Hi, we want a ready-to-fly toy for next summer: a quadcopter that also runs across a pond like a speedboat and scoots over a smooth floor, and changes between the three from the handset without anyone touching it. It should look like a speedboat. We're the brand and a contract factory builds it, 50,000 a year. Aim for a factory cost of about $32 with battery, without handset and charger.

Assembled and ready for take-off, it has to fit a box of 410 x 410 x 140 mm inside and weigh under 400 g. I want at least a third more thrust than weight. It runs on 7.4 V, draws no more than 75 W at full throttle and lasts 0.11 hours like that, about six and a half minutes. It charges unopened from our stock charger (8.4 V, 0.7 A, 3.5 x 1.35 mm barrel plug), obeys our 2.4 GHz handset and holds its own height. Fresh water only, but it will be splashed, rained on and launched from the water. Plan for a hard landing of 80 N on one side's landing gear. One button must cut every motor even if the electronics hang. Owners will break propellers and should change them with a screwdriver. Add lights, so it's seen on the water at dusk.

The factory is a general toy maker: toolroom, plastics, rubber, pressed and cast metal, machining, wire forming, die cutting, circuit assembly, painting and plating. Motors, cells, bearings and metal stock come from the usual trade suppliers.

---

**1. What air, water and floor each ask**

I carry 360 g as the design weight, so a hover needs 0.360 × 9.81 / 4 = 0.883 N per rotor, and a third more is 1.18 N. On water and floor the craft needs a push forward and a way to steer. The hardest structural case is 80 N upward on one side.

**2. The flying rotors also do the pushing**

- A water screw and driven wheels would add two drives, and a shaft seal below the waterline. The cost aim rules that out.
- Tipping the whole craft forward works in the air, but not on a floor.
- So the two rear rotors swing 45° forward and push, and unequal thrust steers. The wheels run free.

A bare speedboat hull less than 70 mm wide would roll under rotors this high. Two floats at 150 mm centres steady it and carry the wheels.

**3. Large slow rotors on small cheap motors**

Ideal hover power is √(T³/2ρA): 3.9 W for a 155 mm rotor and 6.0 W for a 100 mm one. I take 155 mm, at centres of 214 × 212 mm.

Each rotor needs an estimated 12.3 mN m at 5,070 rpm. Brushless motors would need four speed controllers, so cost decides for brushed ones, 12 × 26 mm, with 1.6 mN m/A and 0.8 Ω. Driving directly, one would take 12.3 / 1.6 = 7.7 A and lose 47 W. Through 11 and 59 teeth (5.36 to 1) it takes about 1.8 A and loses 2.5 W in its winding.

At 7.4 V the rotor reaches about 6,050 rpm, where thrust is 0.883 × (6,050 / 5,070)² = 1.26 N. That takes about 17.5 mN m, above the 14 mN m continuous rating.

One PP-GF30 frame holds the motor and both bearings, so a single moulding sets the 14 mm gear centres. It stays stiff when warm and hardly swells when wet. The head of the 3 mm stainless shaft bears up on the lower bearing and takes the lift.

**4. Two rear arms that tilt as one**

Separate tilt drives could disagree in flight. Instead both arm roots are screwed to one 4 mm cross shaft of 7075 aluminium. At full thrust its section through the M1.6 hole sees 1.3 N × 89 mm = 116 N mm, about 65 MPa.

- **Needed:** the rotors sit 26.6 mm aft of the tilt axis, so thrust gives 2 × 1.26 × 26.6 = 67 mN m at every angle. Dry seals may add 50 (estimate).
- **Available:** a small motor through 3.6³ × 5 = 233 to 1 is rated at 130 mN m and 60°/s, so a full swing takes 0.75 s.
- **Knocks:** an 18-tooth face clutch under a spring of about 27 N slips at an estimated 0.32 N m, before the gears take the blow.
- **Ends of travel:** lugs on the gland rings stop the arms at 0 and 45°. At 45° the blades pass about 20 mm above the floats, and their guards clear the pylons by about 12 mm.

**5. A dry hull and pods that drain**

The hull holds pack, control board and tilt drive. A silicone gasket 1.6 mm high, squeezed 0.3 mm, seals the deck. Its twelve screws enter from wells in the bottom, with sealing washers, so none pierces the deck. Each arm enters through an O-ring squeezed 18%.

Sealing four fast shafts would cost friction and money. The motor cups have slots instead, which drain them and let air in.

**6. Floats that take the landing**

The load acts 44 mm outboard of the hull's side. The pylon's roof bears on the hull 13.7 mm above the screwed ears, so in a level landing each of the two screws takes on average about 80 × 44 / 13.7 / 2 = 128 N sideways, and 80 / 2 = 40 N of pull. Frames in the hull stand behind the ears: one aft and three fore on each side.

Each float is an ABS shell over solid foam, so there is no float chamber to flood. Nylon fork stems pass through the foam and bear on the shell's frames. The 12.6 mm wheels leave 3.8 mm under their forks, enough for smooth floors only.

**7. Arms that lift the blades over the cabin**

The arms rise 26.5°, which puts the blades about 15 mm above the highest roof. An 8 × 0.5 mm aluminium tube sees about 5 MPa at full thrust, at its inner screw hole. It hides four leads, and a silicone bung closes round them.

Bare blades would be the outermost parts and run open among feet and fingers. So each gear cover carries a guard ring in the same PP moulding, 163 mm across and 6 mm high, on six spokes that pass under the blades. It stands nearly 3 mm off their tips, and takes 4 of the (410 − 369) / 2 = 20 mm that the box leaves a side. Fingers can still reach in from above and below. That hazard stays open: the guards need grilles, unless the buyer, still to be asked, names an age and markets whose toy rules allow open ones. The ring's hold in a knock is to be tested. The model that follows has open guards, and lacks the worm and the new motors that I call for below; all three matters hold up its release.

**8. Power behind one latch**

A two-cell pack of 1,200 mAh suits the stock charger. The latching button alone holds the main switch on, and every drive lies behind that switch. A watchdog timer outside the processor lets pulses through to the drives only while the flight program feeds it; 0.1 s after the last feed it shuts them all. When the handset orders a stop, the program stops feeding it. Button and charging jack sit under a rubber flap. The control board carries processor, radio, inertial sensor and barometer on four rubber dampers, and the barometer breathes through a water-repellent vent.

**Making 50,000 a year**

- Hull, deck and float shells: moulded ABS, walls about 1 mm. Thermoforming has cheaper tools, but can't form the bores, bosses and ears.
- Sleeves of pod frames, sockets and roots: moulded part-hollow, then drilled in a jig, which saves a slanted slide.
- Gears: moulded, acetal against nylon except between the three like gears in the middle of the tilt train.
- Gasket, flap and bungs: pressed silicone.
- Arm tubes: sawn and drilled. Rotor shafts: headed, drilled and ground. Cross shaft: turned and milled.
- Pads: die-cut foam. Clutch spring: coiled.
- Bought: motors, bearings, pack, potentiometer, O-rings, pins, connectors and screws.

**Assembly**

1. Build each pod and thread the plugged leads from root to pod. Solder diagonal motors alike and neighbours the other way round.
2. Cement in the transom. Fit the rear seals and glands, and pass the rear plugs through.
3. Screw in the tilt gearbox, push the rear arms onto its shaft and screw them to it.
4. Fit the front arms, pack, tray and control board.
5. Lay the gasket and screw on the deck from below.
6. Fit the floats, propellers and spinners.

**Service:** a propeller comes off with one cross screw, which a slim driver with a shank of at least 80 mm reaches under the guard, between two spokes. A front arm unscrews with its plugs on. A rear arm comes out only after the gearbox has been lifted.

**Check against the brief**

- Box: met, 377 × 375 × 125 mm over the guards. With the rear rotors forward, these reach about 170 mm high.
- Under 400 g: to be weighed with worm, new motors and any grilles. Without these the pieces may add up to about 343 g and the guards to 4 × 4.3 = 17 g, which makes the design weight of 360 g, and the estimated thrust leaves at most 380 − 360 = 20 g for them.
- Thrust: to be tested with the guards and any grilles on; 5.0 / 3.5 = 1.4 times the weight, and enough up to 5.0 / 9.81 / 1.33 = 0.38 kg.
- 75 W: to be tested; 4 × 2.4 A × 7.4 V = 71 W, plus boards and lamps. A fresh pack misses it, at up to 4 × 2.9 A × 8.4 V = 97 W, so the processor must also shorten the pulses to suit the voltage.
- 0.11 h: missed with these motors, which would run at 17.5 / 14 = 1.25 times their continuous rating; they must give way to ones rated for full throttle, whose fit in the pods, thrust and draw against the 75 W are to be checked. The pack is to be tested; 8.9 Wh / 75 W = 0.118 h uses nearly all of it.
- Charger: met; at least 1.7 h a charge.
- Change of mode, handset, height hold, lights: to be tested.
- Water: to be tested. Pod motors and bearings get wet, which is why it must be fresh water.
- 80 N landing: to be tested, ears and screws first, and also on a front wheel alone, where the nearer screw's pull rises to about 40 + 80 × 56 / 50.4 = 129 N.
- One button: met by the circuit, but a hand must reach between rear guards 214 − 163 = 51 mm apart, and in the air none can. So the watchdog cuts every drive too, when the processor hangs or the handset orders a stop; this is to be tested with the processor halted. If the radio hangs or loses the handset, no order gets through; the flight program must then land and stop the feed, which isn't in it yet.
- Propeller change: met with open guards; any grille over the blades must come off with a screwdriver too.
- $32 and next summer: not costed or scheduled; the factory must price and date tools and parts, worm, new motors and any grilles included, before release. Brushed motors, one tilt drive for water and floor, and moulded gears keep the cost down.

**Trade-offs, and one I can't accept**

- Nothing latches the tilt. Thrust pulls the arms off their flight stop, so the processor holds them by the potentiometer. If the tilt motor fails in the air, the craft could dive at someone, so a self-locking worm must replace one spur stage; torque and swing time are then to be worked out afresh, and its hold tested while the rotors shake it.
- On the floor, more than roughly 1 N from the rear pair would lift the tail, so in floor mode the processor limits each rear motor to 0.8 A, which gives about 0.7 N from the pair. On water the same push presses the bow down; how much the floats bear is still to be worked out, and a limit set there too.
- The pack can't be swapped without removing the deck.

design.py (build123d, millimetres) builds the pieces and their assembly, and ends with product, the parts list, where each made piece names the folder of its shop programs. Its other words: bodies: what moves as one, the first standing still; joins: how the copies of a body hold; joints: a tree, each at 0 in the pose drawn; stops: copies that meet at the end of a range; couples: gears, screws, belts and cables; rolls: how it runs on the floor; springs: their two ends; cables: drawn only; order: each copy with the way it comes from, and how far; show: about six seconds of the product at work; along: threaded on before the wire is fixed; limbs: a latch, tab or flap that bends as part of its piece; yearly: how many are made in a year; spec: the ratings, loads, sizes and flows of such a product; drives: what moves each axis; balances: it walks, flies, swims or balances. Part 1 of 3:

FILE: design.py
"""Amphibious tilt-rotor quadcopter: a speedboat hull, two floats on rollers and four geared rotors, of which the rear two tilt.
The bow points to -y, and the craft's left side is +x."""

import math
from functools import cache

from build123d import *


# Axes
ROTOR_X, ROTOR_Y = 107, 106
SWEEP, RISE = 18.5, 26.5  # the arms, in plan and above the level
ROOT_X = 27.4  # where an arm's axis leaves its flange
FRONT_Z, TILT_Z = 52.5, 53
TILT_RANGE = 45  # how far the rear rotors lean forward on land and water
ARM_START = 16.5  # the arm's axis meets the pod's floor this far inboard of the rotor
ROOT_Y = ROTOR_Y - (ROTOR_X - ROOT_X) * math.tan(math.radians(SWEEP))
ARM_REACH = (ROTOR_X - ROOT_X) / math.cos(math.radians(SWEEP)) - ARM_START
ARM_LENGTH, ARM_LIFT = ARM_REACH / math.cos(math.radians(RISE)), ARM_REACH * math.tan(math.radians(RISE))

# Mouldings and their screws
WALL, SKIN, DRAFT = 1.0, 0.9, 0.7
PILOT = {1.4: 1.1, 1.7: 1.35, 2: 1.6}
CLEAR = {1.4: 1.6, 1.6: 1.8, 1.7: 1.9, 2: 2.2}
THREAD, PITCH = 1.6, 0.35  # M1.6, in the rotor motors and the cross shaft
BOSS_D, PILOT_DEPTH = 3.8, 5.3

# Hull lines. A row is a level, its bow, and ten half-breadths at stations that crowd toward the bow.
LINES_END = 146
LINES = [(16, -90.5, (3.8, 8.3, 13.4, 17.8, 20.8, 22.2, 21.3, 18, 12.5, 4.5)),
         (31, -117.5, (3.2, 6.8, 12, 17.8, 22.5, 25.3, 25.6, 22.8, 16.4, 5.5)),
         (45, -133, (3.1, 6.4, 11.4, 17.6, 23.7, 27.5, 28.4, 26.1, 19.3, 6)),
         (65, -144, (3.3, 6.7, 11.7, 17.9, 24.6, 29.6, 31.3, 29.8, 23, 6))]
KEEL_Z, KEEL_END, CHINE_R = 18, 90, 2.5
STERN_TIP, STERN_KNUCKLE, TRANSOM_WALL = (138, 38.5), (125, 59.5), 1.2
STRAKE = [(63.5, 1.2), (66, 2.2), (69, 1.6)]  # rubbing strake: level, and how far it stands out
LEDGE_Z, REBATE = 64.6, 0.7  # seat of the gasket
GASKET_T, GASKET_SQUEEZE, SKIRT = 1.6, 0.3, REBATE - 0.15
STEM_WELLS = [(0, -135.5), (0, -123.5)]
SIDE_WELLS = [(13.5, -95), (22.2, -60), (26.2, 0), (23.5, 62), (11.5, 116)]
WELLS = STEM_WELLS + [(side * x, y) for x, y in SIDE_WELLS for side in (1, -1)]
WELL_D, WELL_TOP, TOWER_TOP = 4.5, 61.2, 62.5
SEAL_WASHER = (3.5, 1.7, 0.5)
FLANGE_D, FLANGE_T, GLAND_T, GLAND_EAR = 20.6, 2, 1.5, 2.1
FLANGE_SCREWS = [(8.4 * math.cos(math.radians(a)), 8.4 * math.sin(math.radians(a))) for a in (180, 60, 300)]
GLAND_ANGLES = (30, 150, 270)
GLAND_SCREWS = [(9.4 * math.cos(math.radians(a)), 9.4 * math.sin(math.radians(a))) for a in GLAND_ANGLES]
STOP_R, STOP_H, STOP_ARC, STOP_PLAY = 6.7, 1.4, 30, 0.3  # the gland's lugs that end the tilt; arc and play in degrees
JOURNAL_D, JOURNAL_BORE, SEAT_D, SEAT_IN = 10, 10.3, 15, 22
O_RING_CORD, O_RING_GROOVE_D, O_RING_GROOVE_W = 1.5, 12.45, 2  # O-ring 10 x 1.5 of soft NBR, 50 Shore A, squeezed 18% and fitted with silicone grease
PYLON_X, PYLON_Y, PYLON_ROOT, PYLON_TIP = 31, -1, 45.5, 30.8  # root face, middle, half-lengths
PYLON_PAD_Z, PAD_LEDGE_Z, PAD_RELIEF = 55.5, 61, 21
PYLON_SCREWS = [(35.5, PYLON_Y + way * 25.2) for way in (1, -1)]
EAR_Z, EAR_TOP, EAR_HALF, EAR_END, PYLON_BOSS = 46.5, 49.5, 3.1, 3.6, 4.4
HULL_FRAME_TOP, SISTER_PITCH = 62, 3.5
AFT_FRAME = [(27, HULL_FRAME_TOP), (18.8, 49), (18.3, KEEL_Z)]  # inner edge of the frame behind the aft ear
FORE_FRAME = [(25.5, HULL_FRAME_TOP), (23, 52), (22.6, 39), (18.6, 30), (18.3, KEEL_Z)]  # behind the fore ear, clear of board, tray and pack
SISTER_FRAME = [(28, HULL_FRAME_TOP), *FORE_FRAME[1:3], (22.5, KEEL_Z)]  # one on each side of the fore frame

# Deck. Rows of the foredeck and the cabin: station, half-breadth, top.
DECK_Z, DECK_FOOT = 70.8, LEDGE_Z + GASKET_T - GASKET_SQUEEZE
DECK_EDGE = [(69.4, 0.45), (70.35, 0.05), (DECK_Z, -0.8)]  # its rounded edge: level, and how far it stands out
FOREDECK = [(-131, 5, 70.6), (-115, 10.5, 71.5), (-90, 18, 72), (-65, 24, 72.9), (-38, 27.5, 74)]
CABIN = [(-54, 13, 71), (-48, 20.5, 75), (-41, 25.5, 80), (-31, 28.4, 84.2), (-19, 29.5, 86.1), (3, 30, 85.2), (25, 29.5, 84.7), (47, 28.2, 84.8), (72, 25.5, 84)]
HUMP_FOOT = [(27, 22, 6), (24.2, 71, 60), (19, 101, 50), (11, 123.5, 1.8)]  # corners: x, y, radius
HUMP_CROWN = [(15.5, 54, 3.5), (16.3, 73, 40), (13.6, 101, 30), (7.5, 122, 1.8)]
HUMP_TOP, HUMP_KNEE, HUMP_END, HUMP_DROP = 89, 72, 103.5, 9  # its roof falls aft by HUMP_DROP degrees
FLAP_SUNK, FLAP_T, FLAP_HALF = 1.3, 1.6, 12.8
FLAP_END, FLAP_TAB, FLAP_FOLD = 30.5, 4.5, 10
PORT_Y, BUTTON_X, CHARGE_X = 92.5, 6.5, -4.5
CHARGE_HOLE, BUTTON_HOLE, PLUG_TIGHT, PLUG_BEAD = 9, 7, 0.4, 0.5
FLAP_PEGS, PEG_D = [(9.3, 78), (-9.3, 78)], 2.2
VENT_AT = (-4, 72)

# Floats
FLOAT_X, FLOAT_Z, FLOAT_R, FLOAT_DEPTH = 75, 26.8, 15, 22
FLOAT_BOW, FLOAT_STERN = -81.5, 68
FLOAT_NOSE = [(0, 0), (0, 7), (16.5, FLOAT_R), (27, FLOAT_R)]  # poles of its curve: distance from the tip, radius
FLOAT_RINGS = (-54, -52, 48.5, 50.5)
PYLON_TOP = [(PYLON_X, 63.2), (62, 47.3), (71, 39)]
PYLON_ARCH = [(PYLON_X, 46.5), (46, 41.5), (FLOAT_X - FLOAT_R, FLOAT_Z)]
PYLON_BAND, PYLON_EDGE_R, RIB_IN, RIB_OUT = 7, 1.3, 28.7, 29.9
FLOAT_RIM, FRAME_DEPTH, FRAME_FOOT, FOAM_TOP, FOAM_PLAY, FORK_PLAY = 1.2, 4, 5, 49.5, 0.1, 0.05
WHEEL_D, WHEEL_W, WHEEL_HUB, WHEEL_YS = 12.6, 3.2, 6.8, (-57, 43)
FORK_GAP, FORK_W, FORK_T, FORK_YOKE, FORK_BLADE = 7.2, 14.4, 5, 9, 14
FORK_STEM = FLOAT_Z + FLOAT_R - FRAME_DEPTH - WHEEL_D / 2 - 0.02  # up to a frame of the shell
AXLE_SEAT, AXLE_HEAD = FORK_W / 2 - 0.4, 3.4  # the sunk seat of the screw

# Arms; places along an arm count from the pod's floor
TUBE_D, TUBE_WALL, TUBE_FROM, TUBE_TO = 8, 0.5, 20, 68.5  # wall and ends
BUNG_L, BUNG_COLLAR, BUNG_D = 2, 1.5, 8.9
POD_SEAT_END, ROOT_SEAT_END = TUBE_FROM - 0.2, TUBE_TO + BUNG_COLLAR
SLEEVE_D, SLEEVE_FLAT, POD_MOUTH, ROOT_MOUTH = 9.7, 5.7, 37.5, 57
TUBE_SCREWS, SLEEVE_TAPER = (26.5, 64.5), 0.011
TUBE_SEAT, SEAT_MOUTH, DRILL_POINT, MOUTH_PIN, CROWN = 8.1, 8.5, 118, 6.3, 3.3
POD_BORE, ROOT_BORE, LANE = (7, 8), (5.5, ARM_LENGTH + 1), 1  # the ways for the wires: diameter and end
MOTOR_WIRE, LAMP_WIRE = 1.2, 0.7  # over the insulation of AWG 22 and AWG 30
HUB_D, HUB_Z, HUB_T, JOURNAL_END = 15.6, ROOT_X + 0.15, 2.6, 14.5

# Pods; z counts from the underside of the frame's floor, and +x points inboard
POD_R, LOBE_R, SEAM_Z, COVER_EDGE, COVER_CROWN = 14.25, 7.3, 3.8, 9, 11
RIM_STEP_Z, RIM_STEP = 2.2, 0.15
ROTOR_MODULE, PINION_TEETH, GEAR_TEETH, SHIFT = 0.4, 11, 59, 0.35
MESH_ROOM = 0.05  # the main gear's teeth stand back by this, so that the mesh stays free when warm and damp
MOTOR_AT = ROTOR_MODULE * (PINION_TEETH + GEAR_TEETH) / 2
MOTOR_D, MOTOR_L, MOTOR_SHAFT, MOTOR_PLAY = 12, 26, 1.5, 0.08  # its seat sets the mesh
MOTOR_HOLES, MOTOR_HOLE_DEPTH = [(0, 4.5), (0, -4.5)], 2.8  # tapped in its face
GEAR_Z, GEAR_W, PINION_Z, PINION_W = 4.3, 2.6, 3.8, 3.4
SHAFT_D, SHAFT_TOP, SHAFT_HEAD = 3, 20, (4.2, 1.2)
SHAFT_GROUND = SHAFT_D - 0.01  # it slips through its bearings
SHAFT_FLAT, SHAFT_FLAT_Z, GEAR_PLAY = 1.15, 3.5, 0.03  # the flat that clocks the gear to the cross hole
BEARING_D, BEARING_W, BEARING_ZS, BEARING_TIGHT, BEARING_SHOULDER = 6, 2.5, (0.5, -16.5), 0.04, 5.2  # MR63ZZ
DOG_D, DOG_FLATS, DOG_Z, DOG_TOP = 6, 4.8, 9.5, 12.5
TAB_ANGLES, TAB_W, TAB_R, BARB, BARB_Z = (60, 180, 300), 4.6, 13.2, 0.3, WALL - 0.15
LENS_SCREWS, COVER_SCREWS, COVER_POST = [(1, 10.2), (1, -10.2)], [(17.2, 3.4), (17.2, -3.4)], 6.5
CUP_TOP = [(0, 6.1), (MOTOR_AT, 9.6), (27.5, 6)]  # circles that the outline wraps: centre, radius
CUP_FOOT, CUP_FOOT_Z = [(0, 5.6), (MOTOR_AT, 9), (19.3, 6)], -28
CUP_BOTTOM = [(-29.8, [(0.2, 5.1), (MOTOR_AT, 8.5), (18.7, 5.5)]), (-31.2, [(3, 4.4), (MOTOR_AT, 7), (17.7, 4.6)]), (-32, [(8.5, 3), (MOTOR_AT, 4.4), (16, 3)])]
CUP_WALL, CUP_EAR, CUP_SLOTS, SLOT_W, SLOT_TOP, CUP_KEEL = 0.8, 1.9, (11, 16), 1.5, -16, 3.2
LENS_EDGE, LENS_DEPTH, LAMP_T, LAMP_R = 5.6, 8.8, 0.8, 12.8
LAMP_PADS = [(4.6, 9.8), (4.6, -9.8)]
STEM_D, CROSS_SCREW_Z, CROSS_SCREW_SEAT, CROSS_SCREW_HOLE = 8.6, 16.3, 3.7, 1.5
PROP_HUB_D, PROP_HUB_Z, PROP_HUB_TOP, PEG_TOP, SPINNER_PEG = 13.5, 18.7, 26, 30.5, 4.8
SPINNER = [(6, 0), (5.6, 3.3), (4.3, 7.2), (2.3, 10.8), (0, 12.5)]
# A blade's sections: radius, leading and trailing edge across, their heights, thickness
BLADE = [(5.4, 2.9, -3.2, 25.1, 19.8, 1.5), (14, 5.2, -7, 25.5, 18.4, 1.35), (24, 6.8, -9.6, 25.6, 17.8, 1.2), (35, 7.6, -10.6, 25.6, 18.3, 1.1),
         (46, 7.6, -9.7, 25.5, 19.5, 1), (57, 6.8, -7.8, 25.1, 20.7, 0.9), (66, 5.7, -5.8, 24.7, 21.9, 0.8), (73, 4, -4, 24.2, 22.5, 0.75), (77.5, -0.2, -2.8, 23.4, 22.8, 0.7)]
BLADE_EDGE, BLADE_HEEL = 0.6, 0.4  # thickness of the edges, and the bevel under the trailing one
GUSSET_T, GUSSET_END, GUSSET_TOP = 1.1, 13, 22.8  # the rib under each blade's root
GUARD_R, GUARD_W, GUARD_ZS = 81.5, 1.2, (18.5, 24.5)  # ring round the blade tips; a driver for the propeller screw passes under it
SPOKE_W, SPOKE_ANGLES = 1.4, (40, 95, 150, 210, 265, 320)  # clear of the cover's tabs and lobe

# Tilt gearbox; x and y count from the tilt axis, aft and up, and z runs along it
TILT_MODULE, SMALL_TEETH, LARGE_TEETH, OUTPUT_TEETH = 0.5, 10, 36, 50
STAGE = TILT_MODULE * (SMALL_TEETH + LARGE_TEETH) / 2
PIN_A = (-TILT_MODULE * (SMALL_TEETH + OUTPUT_TEETH) / 2, 0)
PIN_B, TILT_MOTOR_AT = (PIN_A[0], -STAGE), (PIN_A[0] - STAGE, 0)
PIN_D, PIN_L, WHEEL_FACE, TILT_PINION_W, GEAR_L, GEAR_LEVELS = 1.5, 16, 1.6, 2.6, 6.2, (-6.5, -3.35, -0.2)
CASE_BACK, CASE_FLOOR, CASE_RIM, LID_TOP, CASE_WALL = -8.2, -7.1, 6.3, 7.4, 1.1
OUTPUT_Z, OUTPUT_TOP, OUTPUT_WEB = GEAR_LEVELS[2] + WHEEL_FACE + 0.8, CASE_RIM - 0.3, 1.4
CLUTCH_TEETH, CLUTCH_RING, CLUTCH_TOOTH, CLUTCH_LIFT = 18, (7, 9.5), 0.6, 0.5  # face teeth with flanks of 45 degrees
CLUTCH_Z = OUTPUT_Z + OUTPUT_WEB + CLUTCH_TOOTH - CLUTCH_LIFT / 2
CLUTCH_JOURNAL, CLUTCH_BORE, CLUTCH_JOINT, CLUTCH_TIGHT, END_PLAY = 7, 7.2, -3, 0.09, 0.15
SPRING_D, SPRING_WIRE, SPRING_COILS, SPRING_FITTED, SPRING_FREE = 10, 1, 3, 8, 13.8
SPRING_Z = OUTPUT_Z - SPRING_FITTED
CASE_OUTLINE = [(14.6, 14.6, 3), (-24, 14.6, 8), (-34.5, 5, 6), (-34.5, -11, 4), (-21, -23, 8), (0.6, -23, 3), (14.6, -9, 4)]
LID_SCREWS = [(11.7, 11.7), (-0.6, -20.1), (-31.6, -9.7)]
CASE_EARS, CASE_EAR_Y, CASE_EAR_T, CASE_EAR_Z = (18, -38), -7, 1.5, -4.7
N20_D, N20_FLATS, N20_L, N20_SHAFT, N20_SEAT, N20_GRIP = 12, 10, 15, 1.5, 6, 3
CROSS_D, CROSS_FLAT, CROSS_UNDER, CROSS_HALF, CROSS_CHAMFER, CROSS_HOLE = 4, 1.5, -1, 21.5, 0.3, 18
POT_SIZE, POT_ROTOR, POT_PAD_T, POT_PAD_HOLE = (11, 12, 2.2), 6, 0.8, 5

# Battery and boards
PACK, PACK_Y, PACK_Z = (35, 70, 15), -15, 23
PAD_T, PAD_SQUEEZED = 2, 1.4
TRAY_Z = PACK_Z + PACK[2] + PAD_SQUEEZED
TRAY_SCREWS = [(side * 9, PACK_Y + way * (PACK[1] / 2 + 2.5)) for side in (1, -1) for way in (1, -1)]
BOARD, BOARD_Y, BOARD_Z = (44, 64, 0.8), -13, 46.5
BOARD_HOLES = [(side * 18, way * 28) for side in (1, -1) for way in (1, -1)]
DAMPER_D, DAMPER_WAIST, DAMPER_LIP = 5.5, 3.6, 1.5
DAMPER_SLEEVE = (2.4, 1.8, BOARD[2] + 2 * DAMPER_LIP)
ARM_SOCKETS, LAMP_SOCKETS = ([(side * x, way * y) for way in (-1, 1) for side in (1, -1)] for x, y in ((17.5, 19.2), (13.6, 3)))
PACK_SOCKET, TILT_SOCKET, BUTTON_SOCKET = (0, 27.5), (-6.5, 19), (7.5, 19)
SWITCH_BOARD, SWITCH_BOARD_Y, SWITCH_BOARD_Z = (25, 22, 1), 91, 72
SWITCH_BOARD_HOLES, HARNESS_Y = [(0, 83), (10, 99.3), (-10, 99.3)], 98.5
PH_3, PH_5, PICOBLADE = (7.9, 4.5, 6), (11.9, 4.5, 6), (4.25, 3.2, 4.2)  # JST PH and Molex PicoBlade headers
MICRO_FIT, MICRO_FIT_PLUG = (9.65, 4.4, 9.9), (6.85, 4, 7.6)  # Molex Micro-Fit 3.0, two poles; the plug passes O-ring, gland and hull
XT_30, PLUG, POWER_SWITCH, PLUNGER_TOP = (10.2, 5.2, 8), 2, (5.8, 5.8, 5.5), 10
JACK, JACK_NOSE, JACK_BORE = (7, 6, 6), (5.5, 9.5), (3.7, 8.5)  # for a 3.5 x 1.35 barrel plug
MOTOR_TAGS, N20_TAGS = [(1.5, 3), (1.5, -3)], [(-2.5, 3.5), (2.5, 3.5)]  # plus on a rotor motor's first tag turns its rotor anticlockwise
MACHINE_SCREWS = {"Motor screw": 3, "Root screw": 5}
SCREWS = {"Deck screw": (1.7, 6), "Pylon screw": (2, 10), "Axle screw": (1.7, 14), "Flange screw": (1.4, 6), "Sleeve screw": (1.7, 4),
          "Lens screw": (1.4, 6), "Cover screw": (1.4, 5), "Propeller screw": (1.4, 8), "Gearbox screw": (1.7, 6),
          "Tray screw": (1.7, 6), "Board screw": (1.7, 8), "Switch board screw": (1.7, 5)}


# ---------------------------------------------------------------- features

def cone(d, z0, z1, at=(0, 0), draft=DRAFT, on=Plane.XY):
    """A round solid, d across at z0, that narrows toward z1 by its draft."""
    base = Plane(on.from_local_coords((*at, z0)), on.x_dir, on.z_dir * math.copysign(1, z1 - z0))
    length = abs(z1 - z0)
    if not draft:
        return Solid.make_cylinder(d / 2, length, base)
    return Solid.make_cone(d / 2, d / 2 - length * math.tan(math.radians(draft)), length, base)


def posts(d, z0, z1, places=((0, 0),), draft=DRAFT, on=Plane.XY):
    add([cone(d, z0, z1, at, draft, on) for at in places])


def holes(d, z0, z1, places=((0, 0),), draft=0, on=Plane.XY):
    add([cone(d, z0, z1, at, draft, on) for at in places], mode=Mode.SUBTRACT)


def block(x0, x1, y0, y1, z0, z1):
    return Solid.make_box(abs(x1 - x0), abs(y1 - y0), abs(z1 - z0), Plane((min(x0, x1), min(y0, y1), min(z0, z1))))


def wedge(x0, x1, y0, y1, z0, z1, draft=DRAFT):
    """A block of that plan at z0, which narrows toward z1 by its draft."""
    lean = abs(z1 - z0) * math.tan(math.radians(draft))
    (x0, x1), (y0, y1) = sorted((x0, x1)), sorted((y0, y1))
    return Solid.make_loft([Wire.make_polygon([(x0 + k, y0 + k, z), (x1 - k, y0 + k, z), (x1 - k, y1 - k, z), (x0 + k, y1 - k, z)]) for k, z in ((0, z0), (lean, z1))], ruled=True)


def rounded(corners, z=0):
    """A closed outline through corners (x, y) or (x, y, radius)."""
    points, edges, ends = [Vector(c[0], c[1], z) for c in corners], [], []
    for k, corner in enumerate(corners):
        at, r = points[k], corner[2] if len(corner) > 2 else 0
        back, ahead = (points[k - 1] - at).normalized(), (points[(k + 1) % len(points)] - at).normalized()
        half = math.acos(back.dot(ahead)) / 2
        ends.append((at + back * (r / math.tan(half)), at + (back + ahead).normalized() * (r / math.sin(half) - r), at + ahead * (r / math.tan(half))))
    for k, (first, middle, last) in enumerate(ends):
        edges.append(Edge.make_line(ends[k - 1][2], first))
        if (first - last).length > 1e-6:
            edges.append(Edge.make_three_point_arc(first, middle, last))
    return Wire(edges)


def inset(corners, by):
    """The corners of an anticlockwise outline, moved inward."""
    points, moved = [Vector(c[0], c[1]) for c in corners], []
    for k, corner in enumerate(corners):
        a, b = ((q - p).normalized().rotate(Axis.Z, 90) for p, q in ((points[k - 1], points[k]), (points[k], points[(k + 1) % len(points)])))
        at = points[k] + (a + b) * (by / (1 + a.dot(b)))
        moved.append((at.X, at.Y, max(corner[2] - by, 0.4) if len(corner) > 2 else 0))
    return moved


def both_sides(corners):
    return [*corners, *((-x, *rest) for x, *rest in reversed(corners))]


def drafted(corners, z0, z1, draft=DRAFT):
    """A prism on an anticlockwise outline at z0, which narrows toward z1."""
    return Solid.make_loft([rounded(corners, z0), rounded(inset(corners, abs(z1 - z0) * math.tan(math.radians(draft))), z1)], ruled=True)


def across_x(corners, half=60):
    """A side profile (y, z), drawn out to both sides."""
    return Solid.extrude(Plane.YZ.offset(-half) * Face(rounded(corners)), (2 * half, 0, 0))


def across_y(corners, half=100):
    """A front profile (x, z), drawn out fore and aft."""
    return Solid.extrude(Plane.XZ.offset(-half) * Face(rounded(corners)), (0, -2 * half, 0))


def sector(r0, r1, a0, a1, z0, z1):
    """A piece of a ring between two angles."""
    return Rot(0, 0, a0) * Solid.revolve(Plane.XZ * Face(rounded([(r0, z0), (r1, z0), (r1, z1), (r0, z1)])), a1 - a0, Axis.Z)


def other_hand(part, about=Plane.YZ):
    with BuildPart() as twin:
        add(part)
        mirror(about=about, mode=Mode.REPLACE)
    return twin.part


def gear_outline(module, teeth, shift):
    """Involute teeth of 20 degrees with a moulding's backlash, the first centred on +x."""
    pitch, pressure = module * teeth / 2, math.radians(20)
    base, root, tip = pitch * math.cos(pressure), pitch - module * (1.25 - shift), pitch + module * (0.95 + shift)
    involute = lambda r: math.tan(a := math.acos(min(base / r, 1))) - a
    half = lambda r: (math.pi / 2 + 2 * shift * math.tan(pressure) - 0.1) / teeth + involute(pitch) - involute(r)
    at = lambda r, a: Vector(r * math.cos(a), r * math.sin(a))
    start = max(base, root + 0.1 * module)
    radii, flanks = (start, (2 * start + tip) / 3, tip), []
    for k in range(teeth):
        a = k * math.tau / teeth
        flanks.append([at(root, a - half(root)), *(at(r, a - half(r)) for r in radii), *(at(r, a + half(r)) for r in radii[::-1]), at(root, a + half(root))])
    edges = []
    for k, p in enumerate(flanks):
        edges.append(Edge.make_line(flanks[k - 1][7], p[0]))
        if base > root + 0.1 * module:
            edges += [Edge.make_line(p[0], p[1]), Edge.make_three_point_arc(*p[1:4]), Edge.make_line(p[3], p[4]), Edge.make_three_point_arc(*p[4:7]), Edge.make_line(p[6], p[7])]
        else:
            edges += [Edge.make_three_point_arc(p[0], p[2], p[3]), Edge.make_line(p[3], p[4]), Edge.make_three_point_arc(p[4], p[5], p[7])]
    return Face(Wire(edges))


def meshed(teeth, angle, mate_teeth, direction):
    """How far a mate that lies in that direction is turned, so that its teeth fall between these."""
    return direction + 180 + 180 / mate_teeth - (angle - direction) * teeth / mate_teeth


def flatted(d, flats, z0, z1, draft=0):
    """A round section between two flats that face +x and -x."""
    return cone(d, z0, z1, draft=draft) & wedge(-flats / 2, flats / 2, -d, d, z0, z1, draft)


def d_section(play, z0, z1, draft=0, under=CROSS_UNDER):
    """The cross shaft's section along z, between its two flats."""
    return cone(CROSS_D + 2 * play, z0, z1, draft=draft) & wedge(-CROSS_D, CROSS_D, under - play, CROSS_FLAT + play, z0, z1, draft)


# ---------------------------------------------------------------- hull

STATIONS = [k / 10 for k in range(-10, 11)]
FRONT_SEAT = Plane((0, -ROOT_Y, FRONT_Z), (0, 1, 0), (1, 0, 0))
REAR_SEAT = Plane((0, ROOT_Y, TILT_Z), (0, 1, 0), (1, 0, 0))
SEATS = [(FRONT_SEAT, ROOT_X - FLANGE_T, FLANGE_SCREWS), (REAR_SEAT, ROOT_X - GLAND_T, GLAND_SCREWS)]


def line_points(z, bow, breadths):
    across = [-b for b in reversed(breadths)] + [0, *breadths]
    return [Vector(x, bow + (LINES_END - bow) * t * t, z) for x, t in zip(across, STATIONS)]


def lofted_lines(rows):
    return Solid.make_loft([Wire([Edge.make_spline(points, parameters=STATIONS), Edge.make_line(points[-1], points[0])]) for points in rows])


def stern_profile(wall):
    """Bottom and transom seen from the side; the room inside is open aft."""
    (y, z), slope = STERN_TIP, (STERN_TIP[1] - KEEL_Z) / (STERN_TIP[0] - KEEL_END)
    if wall:
        lift = wall * math.hypot(1, slope)
        return [(-160, KEEL_Z + wall), (KEEL_END - (lift - wall) / slope, KEEL_Z + wall, 24), (y + 4, z + 4 * slope + lift), (y + 4, 80), (-160, 80)]
    return [(-160, KEEL_Z), (KEEL_END, KEEL_Z, 25), STERN_TIP, STERN_KNUCKLE, (STERN_KNUCKLE[0], 80), (-160, 80)]


@cache
def hull_form(wall=0):
    """The boat's body, or the room that lies a wall inside it."""
    rows = [line_points(*row) for row in LINES]
    if wall:
        skin = lofted_lines(rows).faces().sort_by(SortBy.AREA)[-1]
        level = lambda n: Vector(n.X, n.Y) / (n.X ** 2 + n.Y ** 2)
        rows = [[p - level(skin.normal_at(p)) * wall for p in points] for points in rows]
    body = (lofted_lines(rows) & across_x(stern_profile(wall))).solid()
    side = body.faces().sort_by(SortBy.AREA)[-1]
    bottom = [e for f in body.faces() if not f.is_same(side) and f.normal_at().Z < -0.5 for e in f.edges()]
    return body.fillet(CHINE_R - wall, [e for e in side.edges() if any(e.is_same(b) for b in bottom)])


@cache
def sheer(out, z):
    """The outline of the rim at level z, grown by out."""
    line = Edge.make_spline(line_points(*LINES[-1]), parameters=STATIONS).geom_adaptor()
    corner_r, stern = 2, STERN_KNUCKLE[0]
    last = math.sqrt((stern - 0.7 * corner_r - LINES[-1][1]) / (LINES_END - LINES[-1][1]))
    steps = [last * k / 24 for k in range(-24, 25)]
    ways = [Vector(line.DN(t, 1)).normalized() for t in steps]
    points = [Vector(line.Value(t).X(), line.Value(t).Y(), z) + way.rotate(Axis.Z, -90) * out for t, way in zip(steps, ways)]
    flat = Vector(line.Value(last).X() - corner_r, stern + out, z)
    corner = Edge.make_tangent_arc(points[-1], ways[-1], flat)
    return Wire([Edge.make_spline(points, parameters=steps), corner, Edge.make_line(flat, (-flat.X, flat.Y, z)), corner.mirror(Plane.YZ)])


def rim_band(out0, z0, out1, z1):
    return Solid.make_loft([sheer(out0, z0), sheer(out1, z1)], ruled=True)


@cache
def boat():
    """Body and rubbing strake, solid."""
    with BuildPart() as part:
        add(hull_form())
        add(Solid.make_loft([sheer(out, z) for z, out in STRAKE]))
    return part.part


def rebate():
    return rim_band(REBATE, LEDGE_Z, REBATE + 0.1, DECK_Z)


def behind_joint(ahead=0):
    """All that lies aft of the joint between hull and transom."""
    (y0, z0), (y1, z1), t = STERN_TIP, STERN_KNUCKLE, TRANSOM_WALL + ahead
    lean = (y0 - y1) / (z1 - z0)
    shift = t * math.hypot(1, lean)
    return across_x([(y0 - shift + 8 * lean, z0 - 8), (160, z0 - 8), (160, 80), (y1 - t, 80), (y1 - t, z1 - (shift - t) / lean)])


def with_twins(solids):
    return [*solids, *(s.mirror(Plane.YZ) for s in solids)]


@cache
def hull_outside():
    with BuildPart() as part:
        add(boat())
        add(behind_joint(), mode=Mode.SUBTRACT)
        # seats of the arms
        pads = [cone(FLANGE_D + 0.3, 12, SEATS[0][1], on=FRONT_SEAT) - cone(FLANGE_D - 2.2, 11, ROOT_X, draft=-DRAFT, on=FRONT_SEAT)]
        for (seat, face, screws), boss in zip(SEATS, (BOSS_D - 0.3, 2 * GLAND_EAR + 0.2)):
            pads += [cone(SEAT_D, face, 15, draft=-DRAFT, on=seat), *(cone(boss, face, 14, at, -DRAFT, seat) for at in screws)]
        # pad and ribs for the pylon
        relief = block(0, 40, PYLON_Y - PAD_RELIEF, PYLON_Y + PAD_RELIEF, 0, PAD_LEDGE_Z)
        pads.append(block(26, PYLON_X, PYLON_Y - PYLON_ROOT, PYLON_Y + PYLON_ROOT, PYLON_PAD_Z, STRAKE[0][0] + 0.4) - relief)
        pads += [wedge(26, PYLON_X, PYLON_Y + way * (RIB_IN - 0.8), PYLON_Y + way * RIB_OUT, PYLON_PAD_Z + 0.1, EAR_Z + 0.1) for way in (1, -1)]
        # ears inside the pylon, each hung from the pad by a rib
        for x, y in PYLON_SCREWS:
            pads.append(drafted([(26, y - EAR_HALF), (x + EAR_END, y - EAR_HALF, 2.5), (x + EAR_END, y + EAR_HALF, 2.5), (26, y + EAR_HALF)], EAR_TOP, EAR_Z))
            pads.append(wedge(26, PYLON_X, y - 0.7, y + 0.7, PYLON_PAD_Z + 0.1, EAR_TOP - 0.1))
        add(with_twins([pads[0].fuse(*pads[1:5]), pads[5].fuse(*pads[6:9]), pads[9].fuse(*pads[10:])]))
        bores = [cone(CLEAR[2], EAR_Z - 1, EAR_TOP + 1, at, 0) for at in PYLON_SCREWS]
        for seat, face, screws in SEATS:
            bores.append(cone(JOURNAL_BORE, face + 1, 14, draft=0, on=seat).fuse(cone(O_RING_GROOVE_D, face + 1, face - O_RING_GROOVE_W, draft=0, on=seat)))
            bores += [cone(PILOT[1.4], face + 1, face - 5, at, 0, seat) for at in screws]
        # wells for the deck screws
        wells = [cone(WELL_D + 0.2, KEEL_Z - 1, WELL_TOP, at, 0.6).fuse(cone(CLEAR[1.7], WELL_TOP - 1, TOWER_TOP + 1, at, 0)) for at in WELLS]
        add(with_twins(bores) + wells, mode=Mode.SUBTRACT)
    return part.part


CASE_SCREWS = [(CASE_EAR_Z, ROOT_Y + x) for x in CASE_EARS]
CASE_SEAT = TILT_Z + CASE_EAR_Y


@cache
def hull_room():
    """The room inside, less all that stands in it."""
    with BuildPart() as part:
        add(hull_form(SKIN))
        add(rebate())
        r = WELL_D / 2 + 0.7
        towers = [drafted([(x - r, y - r, r - 0.1), (x + 12, y - r), (x + 12, y + r), (x - r, y + r, r - 0.1)], TOWER_TOP, KEEL_Z, -0.6) for x, y in SIDE_WELLS]
        (_, first), (_, second) = STEM_WELLS
        stem = [drafted([(-8, first - 12), (8, first - 12), (8, first + r), (-8, first + r)], TOWER_TOP, KEEL_Z, -0.6), cone(2 * r, TOWER_TOP, KEEL_Z, (0, second), -0.6)]
        add(with_twins(towers) + stem, mode=Mode.SUBTRACT)
        # backing for the arms' seats and their screws
        backs = [across_x([(ROOT_Y - 7, KEEL_Z), (ROOT_Y + 7, KEEL_Z), (ROOT_Y + 6.6, TILT_Z + 6.6, 6.5), (ROOT_Y - 6.6, TILT_Z + 6.6, 6.5)]) & across_y([(SEAT_IN - 0.4, KEEL_Z), (40, KEEL_Z), (40, 64), (SEAT_IN + 0.1, 64)])]
        for seat, face, screws in SEATS:
            for at in screws:
                _, y, z = seat.from_local_coords((*at, 0))
                backs.append(wedge(face - 5.9, 40, y - 1.6, y + 1.6, z + 1.6, KEEL_Z, -DRAFT))
        add(with_twins(backs), mode=Mode.SUBTRACT)
        # frames that carry the floats' loads to keel and deck
        (_, aft), (_, fore) = PYLON_SCREWS
        frames = [(aft, AFT_FRAME), (fore, FORE_FRAME), *((fore + way * SISTER_PITCH, SISTER_FRAME) for way in (1, -1))]
        add(with_twins([wedge(0, 41, y - 0.45, y + 0.45, HULL_FRAME_TOP, KEEL_Z, -0.55) & across_y([*edge, (40, KEEL_Z), (40, HULL_FRAME_TOP)]) for y, edge in frames]), mode=Mode.SUBTRACT)
        # cradle of the battery, posts of its tray and of the tilt gearbox
        half = PACK[0] / 2 + 0.3
        cradle = [wedge(-40, 40, y - 0.5, y + 0.5, PACK_Z + 7, KEEL_Z, -DRAFT) - wedge(-half, half, y - 2, y + 2, PACK_Z, PACK_Z + 8, -1) for y in (PACK_Y - 25, PACK_Y + 25)]
        pillars = [cone(BOSS_D - 0.2, top, KEEL_Z, at, -0.6) - cone(PILOT[1.7], top + 1, top - PILOT_DEPTH, at, 0) for top, places in ((TRAY_Z, TRAY_SCREWS), (CASE_SEAT, CASE_SCREWS)) for at in places]
        add(cradle + pillars, mode=Mode.SUBTRACT)
        # a rib behind the tilt motor keeps it in its socket
        y = ROOT_Y + TILT_MOTOR_AT[0]
        add(wedge(-40, CASE_BACK - N20_L - 0.5, y - 0.5, y + 0.5, TILT_Z - 2.5, KEEL_Z, -0.6), mode=Mode.SUBTRACT)
    return part.part


def make_hull():
    with BuildPart() as hull:
        add(hull_outside())
        add(hull_room(), mode=Mode.SUBTRACT)
    return hull.part


def make_transom():
    with BuildPart() as transom:
        add(boat())
        add(behind_joint(), mode=Mode.INTERSECT)
        add(rebate(), mode=Mode.SUBTRACT)
        # a rim that locates it in the hull
        rim = both_sides([(7.3, 41.5, 1.5), (11.3, 58, 1.5)])
        add((across_y(rim, 150) - across_y(inset(rim, WALL), 150)) & (behind_joint(1.5) - behind_joint(-0.5)))
    return transom.part


def make_deck_gasket():
    with BuildPart() as gasket:
        add(rim_band(SKIRT, LEDGE_Z, SKIRT - 0.05, LEDGE_Z + GASKET_T))
        add(rim_band(-WALL, LEDGE_Z - 1, -WALL + 0.1, LEDGE_Z + GASKET_T + 1), mode=Mode.SUBTRACT)
    return gasket.part


# ---------------------------------------------------------------- deck

FLAP_SEAT = Plane((0, HUMP_KNEE, HUMP_TOP - FLAP_SUNK), (1, 0, 0), (0, math.sin(math.radians(HUMP_DROP)), math.cos(math.radians(HUMP_DROP))))


def seat_z(y):
    return FLAP_SEAT.origin.Z - (y - HUMP_KNEE) * math.tan(math.radians(HUMP_DROP))


def on_flap(x, y):
    return x, (y - HUMP_KNEE) / math.cos(math.radians(HUMP_DROP))


def vault(rows, fullness, wall):
    """A smooth roof along y through rows (station, half-breadth, top), or the room a wall inside it."""
    guide, foot, sections = Edge.make_spline([(half, y, top) for y, half, top in rows]), DECK_Z - 0.6 - 1.5 * wall, []
    for k in range(17):
        (half, y, top), way = guide.position_at(k / 16), guide.tangent_at(k / 16)
        half, top = half - wall * math.hypot(1, 0.6 * way.X / way.Y), top - wall * math.hypot(1, way.Z / way.Y)
        turns = [math.radians(a) for a in (0, 8, 24, 45, 68)]
        flank = [(half * math.cos(a) ** (2 / fullness) - 0.08 * (top - foot) * math.sin(a) ** (2 / fullness), y, foot + (top - foot) * math.sin(a) ** (2 / fullness)) for a in turns]
        points = [*flank, (0, y, top), *((-x, y, z) for x, y, z in reversed(flank))]
        sections.append(Wire([Edge.make_spline(points, parameters=[-7, -6, -5, -3.8, -2.2, 0, 2.2, 3.8, 5, 6, 7]), Edge.make_line(points[-1], points[0])]))
    return Solid.make_loft(sections)


def hump(wall):
    """The engine cover, which runs out aft in two buttresses."""
    levels = []
    for corners, z in ((HUMP_FOOT, DECK_Z - 0.8), (HUMP_CROWN, HUMP_TOP + 0.8)):
        front = (corners[0][0], corners[0][1] + 0.8 * wall, corners[0][2])
        levels.append(rounded(inset(both_sides([front, *corners[1:]]), 1.15 * wall), z - 0.5 * wall))
    body = Solid.make_loft(levels, ruled=True)
    if wall:
        step, end = HUMP_KNEE - 6, HUMP_END - wall
        return body & across_x([(0, 60), (end + 1.5, 60), (end, seat_z(end) - wall), (step + 0.5, seat_z(step) - wall), (step, HUMP_TOP - wall), (0, HUMP_TOP - wall)])
    body = (body & across_x([(0, 60), (127, 60), (127, DECK_Z - 1), (HUMP_END, seat_z(HUMP_END) + FLAP_SUNK, 4), (HUMP_KNEE, HUMP_TOP, 30), (0, HUMP_TOP)])).solid()
    roof = [e for f in body.faces() if f.normal_at().Z > 0.97 for e in f.edges()]
    return body.fillet(1.2, [e for e in roof if abs(e.center().X) > 1 or e.center().Y < HUMP_KNEE - 12])


@cache
def deck_outside():
    with BuildPart() as part:
        add(rim_band(SKIRT, DECK_FOOT, DECK_EDGE[0][1], DECK_EDGE[0][0]))
        add(Solid.make_loft([sheer(out, z) for z, out in DECK_EDGE]))
        add(rim_band(-WALL, TOWER_TOP - 1, -WALL, DECK_FOOT + 1))  # stock for the bosses
        add(vault(FOREDECK, 2.2, 0))
        add(vault(CABIN, 3.2, 0) & across_x([(-70, 60), (CABIN[-1][0] + 0.5, 60), (CABIN[-1][0] - 2.5, 95), (-70, 95)]))
        tail = drafted(both_sides([(12.9, HUMP_END + 1, 1.5), (8.9, 126)]), DECK_Z - 1, HUMP_TOP, -1)
        rim = [(FLAP_HALF + 0.3, -4.5, 5), (FLAP_HALF + 0.3, FLAP_END + 0.3, 2.6), (FLAP_TAB + 0.3, FLAP_END + 0.3), (FLAP_TAB + 0.3, 40)]
        recess = FLAP_SEAT * drafted(both_sides(rim), 0, 3, -12)
        add(hump(0) - tail - recess)
        # ports under the flap, holes for its pegs, and the barometer's vent
        ports = [(CHARGE_HOLE, (CHARGE_X, PORT_Y)), (BUTTON_HOLE, (BUTTON_X, PORT_Y)), (1.2, VENT_AT), *((PEG_D, at) for at in FLAP_PEGS)]
        add([cone(d, seat_z(at[1]) - 2, HUMP_TOP + 1, at, 0) for d, at in ports], mode=Mode.SUBTRACT)
    return part.part


@cache
def deck_room():
    """The room under the deck, less its bosses."""
    with BuildPart() as part:
        add(rim_band(REBATE - 0.05 - WALL, TOWER_TOP - 2, REBATE - 0.3 - WALL, DECK_Z - WALL))
        add(vault(FOREDECK, 2.2, WALL))
        add(vault(CABIN, 3.2, WALL) & across_x([(-70, 60), (CABIN[-1][0] - 0.5, 60), (CABIN[-1][0] - 3.5, 95), (-70, 95)]))
        add(hump(WALL))
        bosses = [*((at, TOWER_TOP) for at in WELLS), *((at, SWITCH_BOARD_Z + SWITCH_BOARD[2]) for at in SWITCH_BOARD_HOLES)]
        add([cone(BOSS_D - 0.3, foot, HUMP_TOP, at, -1) - cone(PILOT[1.7], foot - 1, foot + PILOT_DEPTH, at, 0) for at, foot in bosses], mode=Mode.SUBTRACT)
    return part.part


def make_deck():
    with BuildPart() as deck:
        add(deck_outside())
        add(deck_room(), mode=Mode.SUBTRACT)
    return deck.part


def dome(wall):
    return Pos(*on_flap(BUTTON_X, PORT_Y), FLAP_T - 3.2) * Solid.make_sphere(3.9 - wall)


def make_port_flap():
    """Lies on FLAP_SEAT. It shuts the charging port, and its dome works the power button."""
    button, charge = on_flap(BUTTON_X, PORT_Y), on_flap(CHARGE_X, PORT_Y)
    pegs, under = [on_flap(*at) for at in FLAP_PEGS], -WALL - 0.1
    with BuildPart() as flap:
        add(drafted(both_sides([(6, 12, 0.8), (6, 3, 1), (FLAP_HALF - 0.3, 3, 1.5), (FLAP_HALF, FLAP_END, 2.5), (FLAP_TAB, FLAP_END, 0.8), (FLAP_TAB, FLAP_END + 5, 1.5)]), 0, FLAP_T, 5))
        for x, y in pegs:  # knuckles of the straps
            with Locations((x, y, FLAP_T - 1.2)):
                add(Solid.make_cylinder(2.2, 5, Plane((-2.5, 0, 0), z_dir=(1, 0, 0))) & block(-3, 3, -3, 3, 0, 3))
        holes(7.4, FLAP_T, FLAP_T - 0.5, [button], 10)
        add(dome(0) & cone(9, FLAP_T - 0.8, FLAP_T + 1, button))
        # plugs whose beads catch under the deck, the dome's hollow, nub and pegs
        for hole, at in ((BUTTON_HOLE, button), (CHARGE_HOLE, charge)):
            posts(hole + PLUG_TIGHT, 0, under, [at], 0)
            posts(hole + 2 * PLUG_BEAD, under, under - 1.1, [at], 30)
            holes(hole - 1.6, under - 1.1, 0, [at], 2)
        add(dome(0.7) & cone(BUTTON_HOLE - 1.8, 0, FLAP_T + 1, button, 3), mode=Mode.SUBTRACT)
        posts(2.2, FLAP_T + 0.2, -1.1, [button], 3)
        posts(PEG_D + 0.3, 0, under, pegs, 0)
        posts(PEG_D + 1, under, under - 2, pegs, 20)
    return flap.part


# ---------------------------------------------------------------- floats

FLOAT_SIDE = FLOAT_X - FLOAT_R
PYLON_SLOPE = (PYLON_TOP[0][1] - PYLON_TOP[1][1]) / (PYLON_TOP[1][0] - PYLON_X)


def float_half(wall, rings=False):
    """The upper half of the float's body, about the y axis."""
    r, bow, stern = FLOAT_R - wall, FLOAT_BOW + wall, FLOAT_STERN - FLOAT_R
    nose = Edge.make_bezier(*((radius, FLOAT_BOW + s) for s, radius in FLOAT_NOSE))
    points = [nose.position_at(k / 12) + nose.tangent_at(k / 12).rotate(Axis.Z, 90) * wall for k in range(13)]
    with BuildPart() as part:
        with BuildSketch():
            with BuildLine():
                Spline(points, tangents=[(1, 0), (0, 1)], tangent_scalars=(1, 1))
                Line(points[-1], (r, stern))
                RadiusArc((r, stern), (0, stern + r), -r)
                Line((0, stern + r), (0, bow))
            make_face()
            if rings:
                with Locations(*[(r - 0.15, y) for y in FLOAT_RINGS]):
                    Circle(0.35)
        revolve(axis=Axis((0, 0, 0), (0, -1, 0)), revolution_arc=180)
    return part.part


def float_room(play=0):
    """The room in the shell, whose wall thickens at the seam."""
    half = FLOAT_R - FLOAT_RIM - play
    return Pos(FLOAT_X, 0, FLOAT_Z) * (float_half(SKIN + play) & wedge(-half, half, -99, 99, 0, FLOAT_R, 1))


def pylon_plan(wall):
    corners = [(PYLON_X - 3, PYLON_ROOT + 1.5), (FLOAT_SIDE, PYLON_TIP, 8), (FLOAT_X, PYLON_TIP)]
    outline = [(x, PYLON_Y - half, *r) for x, half, *r in corners] + [(x, PYLON_Y + half, *r) for x, half, *r in reversed(corners)]
    return drafted(inset(outline, wall - 0.15), FLOAT_Z - 2, 65, 0.6)


def pylon_roof(wall, lower):
    """The pylon's front profile: its roof a wall down, and the given lower edge."""
    (x0, z0), (x1, z1), (x2, z2) = PYLON_TOP
    return across_y([*lower, (x2, z2 - 1.4 * wall), (x1 - 0.5 * wall, z1 - 0.9 * wall, 6), (x0 - 2, z0 - 1.12 * wall + 2 * PYLON_SLOPE)])


def hull_side():
    """What lies inboard of the pylon's root."""
    return across_y([(20, FLOAT_Z), (PYLON_X - 0.28, FLOAT_Z), (PYLON_X + 0.12, 66), (20, 66)])

def band_edge():
    """The lower edge of the band that runs down the pylon's front and back."""
    z = PYLON_TOP[0][1] - PYLON_BAND
    return [(PYLON_X - 2, z + 2 * PYLON_SLOPE), (FLOAT_SIDE - 0.5, z - (FLOAT_SIDE - PYLON_X) * PYLON_SLOPE), (FLOAT_SIDE - 0.3, FLOAT_Z)]


def arch_edge(lift=0):
    (x0, z0), (x1, z1), (x2, z2) = PYLON_ARCH
    return [(x0 - 2, z0 + lift + 0.6), (x1, z1 + lift, 22), (x2 - 0.15 + lift, z2)]


def under_arch(half, lean):
    """Between two ribs that far from the pylon's middle at the seam, above the arch."""
    plan = wedge(20, 80, PYLON_Y - half, PYLON_Y + half, FLOAT_Z, 65, lean)
    return plan & across_y([*arch_edge(), (FLOAT_X, FLOAT_Z), (FLOAT_X, 66), (PYLON_X - 2, 66)])


def under_roof(wall):
    return pylon_roof(wall, [(PYLON_X - 2, FLOAT_Z - 1), (72, FLOAT_Z - 1)])


def pylon_body():
    """The pylon, solid; its roof is rounded into the bands."""
    body = (pylon_plan(0) & pylon_roof(0, [*band_edge(), (72, FLOAT_Z)])).solid()
    roof = [e for f in body.faces() if f.normal_at().Z > 0.5 for e in f.edges()]
    bands = [e for f in body.faces() if abs(f.normal_at().Y) > 0.7 for e in f.edges()]
    return body.fillet(PYLON_EDGE_R, [e for e in roof if any(e.is_same(b) for b in bands)])


def float_frames(play=0):
    """Arches in the shell, under the pylon's front and back and over each wheel."""
    opening = cone(2 * (FLOAT_R - FRAME_DEPTH - play), -99, 99, (FLOAT_X, FLOAT_Z), 0, Plane.XZ)
    stations, half = (PYLON_Y - PYLON_TIP + 1, PYLON_Y + PYLON_TIP - 1, *WHEEL_YS), 0.7 + 2 * play
    return [wedge(FLOAT_SIDE - 1, 99, y - half, y + half, FLOAT_Z + FLOAT_R, FLOAT_Z + FRAME_FOOT - play, 0.6) - opening for y in stations]


def make_float_shell_left():
    with BuildPart() as shell:
        add(Pos(FLOAT_X, 0, FLOAT_Z) * float_half(0, rings=True))
        add(pylon_body())
        add(pylon_plan(SKIN) & under_roof(SKIN) & block(0, FLOAT_SIDE - 3, -60, 60, 0, 70), mode=Mode.SUBTRACT)
        # arched ribs, and the room between them
        add(under_arch(RIB_OUT, -0.6) & under_roof(SKIN / 2))
        add(wedge(20, 80, PYLON_Y - RIB_IN, PYLON_Y + RIB_IN, FLOAT_Z - 1, 65, 0.6) & under_roof(SKIN), mode=Mode.SUBTRACT)
        # bosses over the hull's ears, each tied to the roof by a gusset and to its arched rib by a web
        for x, y in PYLON_SCREWS:
            rib = PYLON_Y + math.copysign(RIB_IN + 0.5, y)
            ties = wedge(PYLON_X - 1, FLOAT_SIDE, y - 0.55, y + 0.55, EAR_TOP, 64, -0.6), wedge(x - 0.55, x + 0.55, y, rib, EAR_TOP, 64, -0.6)
            add(cone(PYLON_BOSS, EAR_TOP, 64, (x, y), -0.6).fuse(*ties) & under_roof(SKIN / 2))
        holes(PILOT[2], EAR_TOP, EAR_TOP + 9.5, PYLON_SCREWS)
        add([float_room().cut(*float_frames()), hull_side()], mode=Mode.SUBTRACT)
    return shell.part


def make_float_shell_right():
    return other_hand(make_float_shell_left())


def make_float_core_left():
    """Solid foam that fills the shell, and the pylon up to a top that drains toward the hull."""
    deeper = Matrix([[1, 0, 0, 0], [0, 1, 0, 0], [0, 0, FLOAT_DEPTH / FLOAT_R, 0]])
    with BuildPart() as core:
        add(Pos(FLOAT_X, 0, FLOAT_Z) * Rot(0, 180, 0) * float_half(0).transform_geometry(deeper))
        add(float_room(FOAM_PLAY))
        top = across_y([(PYLON_X - 3, FLOAT_Z), (FLOAT_X, FLOAT_Z), (FLOAT_X, FOAM_TOP + 0.6), (PYLON_X - 3, FOAM_TOP)])
        add((under_arch(RIB_IN - FOAM_PLAY, 0.6) & under_roof(SKIN + FOAM_PLAY) & top) - Pos(0.5, 0, 0) * hull_side())
        # room for the shell's frames and gussets, and for the hull's ears
        add(float_frames(FOAM_PLAY), mode=Mode.SUBTRACT)
        for x, y in PYLON_SCREWS:
            inner, outer = (y + math.copysign(1, y) * by for by in (-EAR_HALF - 0.4, 9))
            add([wedge(20, x + EAR_END + 0.4, inner, outer, 40, 60, -1), block(20, FLOAT_SIDE, inner, outer, EAR_TOP - 0.2, 60)], mode=Mode.SUBTRACT)
        # wheel wells, sockets of the forks, and room for the axle screws
        with Locations(*[(FLOAT_X, y, WHEEL_D / 2) for y in WHEEL_YS]):
            add(wedge(-FORK_GAP / 2 - 0.3, FORK_GAP / 2 + 0.3, -7.5, 7.5, -3, FORK_YOKE - 1.5, 2), mode=Mode.SUBTRACT)
            add(fork_body(FORK_PLAY), mode=Mode.SUBTRACT)
            add(across_x([(-3.4, -3), (3.4, -3), (2.8, 2.8, 2.6), (-2.8, 2.8, 2.6)], 12), mode=Mode.SUBTRACT)
    return core.part


def make_float_core_right():
    return other_hand(make_float_core_left())


def fork_body(grow=0):
    """The fork's outside, about its axle; a blade on top roots it in the foam, and a stem carries its load up to the shell."""
    w, t = FORK_W / 2 + grow, FORK_T / 2 + grow
    blade = wedge(-4 - grow, 4 + grow, -0.8 - grow, 0.8 + grow, FORK_YOKE, FORK_BLADE + grow, 1)
    stem = wedge(-0.95 - grow, 0.95 + grow, -2 - grow, 2 + grow, FORK_YOKE, FORK_STEM + grow, 0.6)
    return wedge(-w, w, -t, t, 0, FORK_YOKE + grow, 1).fuse(blade, stem)


def fork_gap():
    return wedge(-FORK_GAP / 2 - 0.15, FORK_GAP / 2 + 0.15, -6, 6, -3, FORK_YOKE - 1.8)


def make_wheel_fork():
    with BuildPart() as fork:
        add(fork_body())
        add(cone(FORK_T, -FORK_W / 2, FORK_W / 2, draft=0, on=Plane.YZ) & block(-9, 9, -9, 9, -9, 0))
        add(fork_gap(), mode=Mode.SUBTRACT)
        holes(AXLE_HEAD, AXLE_SEAT, FORK_W, on=Plane.YZ)
        holes(CLEAR[1.7], 0, FORK_W, on=Plane.YZ)
        holes(PILOT[1.7], 0, -FORK_W, on=Plane.YZ)
    return fork.part


def make_wheel():
    with BuildPart() as wheel:
        with BuildSketch(Plane.XZ):
            half = [(CLEAR[1.7] / 2 + 0.03, WHEEL_HUB / 2), (3.6, WHEEL_HUB / 2, 0.5), (3.8, WHEEL_W / 2), (WHEEL_D / 2 - 0.05, WHEEL_W / 2, 0.9)]
            add(Face(rounded([*half, (WHEEL_D / 2, 0), *((r, -z, *e) for r, z, *e in reversed(half))])))
        revolve(axis=Axis.Z)
    return wheel.part


# ---------------------------------------------------------------- arms

# An arm's own frame in the pod: z runs down the arm to the hull, and x is square to it, downward.
ARM = Plane((ARM_START, 0, 0), (-math.sin(math.radians(RISE)), 0, -math.cos(math.radians(RISE))), (math.cos(math.radians(RISE)), 0, -math.sin(math.radians(RISE))))


def pod_place(side, way):
    """side: 1 left, -1 right; way: -1 front, 1 rear."""
    heading = math.degrees(math.atan2(-way * math.sin(math.radians(SWEEP)), -side * math.cos(math.radians(SWEEP))))
    return Pos(side * ROTOR_X, way * ROTOR_Y, (TILT_Z if way > 0 else FRONT_Z) + ARM_LIFT) * Rot(0, 0, heading)


def left_arm(way):
    """The frame of a left arm, seen from its seat on the hull."""
    return (REAR_SEAT if way > 0 else FRONT_SEAT).location.inverse() * pod_place(1, way) * ARM.location


def sleeve_section(grow, z):
    """Round on top, with a flat for the screw's head below."""
    r, flat, a = SLEEVE_D / 2 + grow, SLEEVE_FLAT + grow, math.radians(50)
    shoulder = Vector(r * math.cos(a), r * math.sin(a), z)
    heel = Vector(flat, shoulder.Y - (flat - shoulder.X) / math.tan(a), z)
    flip = lambda p: Vector(p.X, -p.Y, z)
    return Wire([Edge.make_three_point_arc(shoulder, (-r, 0, z), flip(shoulder)), Edge.make_line(flip(shoulder), flip(heel)), Edge.make_line(flip(heel), heel), Edge.make_line(heel, shoulder)])


def sleeve(mouth, foot, grow=0):
    spread = abs(foot - mouth) * SLEEVE_TAPER
    return Solid.make_loft([sleeve_section(grow, mouth), sleeve_section(grow + spread, foot)], ruled=True)


def sleeve_bore(mouth, stop, bore, end):
    way = math.copysign(1, stop - mouth)
    point = lambda d, at: [(d / 2, at), (0, at + way * d / 2 / math.tan(math.radians(DRILL_POINT / 2)))]
    seat = [(0, mouth), (SEAT_MOUTH / 2, mouth), (TUBE_SEAT / 2, mouth + way * (SEAT_MOUTH - TUBE_SEAT) / 2), *point(TUBE_SEAT, stop)]
    turned = lambda profile: Solid.revolve(Plane.XZ * Face(rounded(profile)), 360, Axis.Z)
    return turned(seat).fuse(turned([(0, stop), (bore / 2, stop), *point(bore, end)]))


def mouth_core(arm, mouth, stop, way):
    """What a pin that enters a slanted sleeve's mouth from that way can core before the drill."""
    pin = cone(MOUTH_PIN, 3, -20, on=Plane((arm * Pos(0, 0, mouth)).position, z_dir=way))
    return pin & arm * cone(TUBE_SEAT - 0.5, stop, 2 * mouth - stop, draft=0)


def root_hollow(way, pin):
    """The core of a root's spigot runs on into the sleeve, as far as the wall of its bore."""
    arm = left_arm(way)
    bore = arm * cone(TUBE_SEAT - 0.5, ROOT_MOUTH, ARM_LENGTH + 20, draft=0)
    return (pin & bore.fuse(block(-20, 20, -20, 20, 0, ROOT_X + 0.5))).solid()


def drill_sleeve(arm, mouth, stop, bore, end, screw):
    add([arm * sleeve_bore(mouth, stop, bore, end), arm * cone(PILOT[1.7], SLEEVE_FLAT + 1, TUBE_D / 2 - 1, (0, screw), 0, Plane.YZ)], mode=Mode.SUBTRACT)


def make_arm_tube():
    with BuildPart() as tube:
        with BuildSketch(Plane.XY.offset(TUBE_FROM)):
            Circle(TUBE_D / 2)
            Circle(TUBE_D / 2 - TUBE_WALL, mode=Mode.SUBTRACT)
        extrude(amount=TUBE_TO - TUBE_FROM)
        holes(PILOT[1.7], 0, TUBE_D, [(0, at) for at in TUBE_SCREWS], on=Plane.YZ)
    return tube.part


def make_wire_bung():
    """Its collar is squeezed in the root's seat, beyond the tube, and so closes on the four leads."""
    with BuildPart() as bung:
        posts(BUNG_D, 0, BUNG_COLLAR, draft=2)
        chamfer(bung.faces().sort_by(Axis.Z)[-1].edges(), 0.6)
        posts(TUBE_D - 2 * TUBE_WALL + 0.1, 0, -BUNG_L, draft=2)
        for d, x in ((MOTOR_WIRE, -LANE), (LAMP_WIRE, LANE)):
            holes(d, BUNG_COLLAR, -BUNG_L, [(x, LANE), (x, -LANE)])
    return bung.part


SPIGOT_PIN = cone(JOURNAL_D - 2.6, ROOT_X - FLANGE_T - 3, 45)


def front_socket_blank():
    face = ROOT_X - FLANGE_T
    with BuildPart() as socket:
        add(left_arm(-1) * sleeve(ROOT_MOUTH, ARM_LENGTH + 5))
        split(bisect_by=Plane.XY.offset(ROOT_X - 1))
        posts(FLANGE_D, face, ROOT_X, draft=2)
        posts(JOURNAL_D, face, face - 3, draft=0)  # spigot for the O-ring
        chamfer(socket.faces().sort_by(Axis.Z)[0].edges(), 0.4)
        add([root_hollow(-1, SPIGOT_PIN), mouth_core(left_arm(-1), ROOT_MOUTH, TUBE_TO, (0, 0, 1))], mode=Mode.SUBTRACT)
        holes(CLEAR[1.4], face, ROOT_X, FLANGE_SCREWS)
    return socket.part


def make_front_socket_left():
    """Lies on FRONT_SEAT."""
    with BuildPart() as socket:
        add(front_socket_blank())
        drill_sleeve(left_arm(-1), ROOT_MOUTH, ROOT_SEAT_END, *ROOT_BORE, TUBE_SCREWS[1])
    return socket.part


def make_front_socket_right():
    return other_hand(make_front_socket_left(), Plane.XY)


WIRE_WAY = [(1.3, -1.3, 0.5), (4.1, -1.3, 0.8), (4.1, 1.3, 1.5), (2.7, 3.3, 1), (1.3, 3.3, 0.5)]  # beside the cross shaft
ROOT_SCREW_SEAT = 4.2
SOCKET_END, SOCKET_PLAY = CROSS_HALF + 0.3, 0.02
JOURNAL_PIN = d_section(SOCKET_PLAY, JOURNAL_END, SOCKET_END).fuse(
    d_section(SOCKET_PLAY + 0.3, JOURNAL_END, JOURNAL_END + 0.6, 30), d_section(SOCKET_PLAY, SOCKET_END, 45, 0.6), drafted(WIRE_WAY, JOURNAL_END, 45, 0.6))


def stop_pockets():
    """Arcs in the hub's inner face, in which the gland's lugs run from the flight stop to the driving stop."""
    half = STOP_ARC / 2 + STOP_PLAY
    return [sector(JOURNAL_D / 2 + 0.03, STOP_R + 0.2, a - half - TILT_RANGE, a + half, HUB_Z, ROOT_X + STOP_H + 0.25) for a in GLAND_ANGLES]
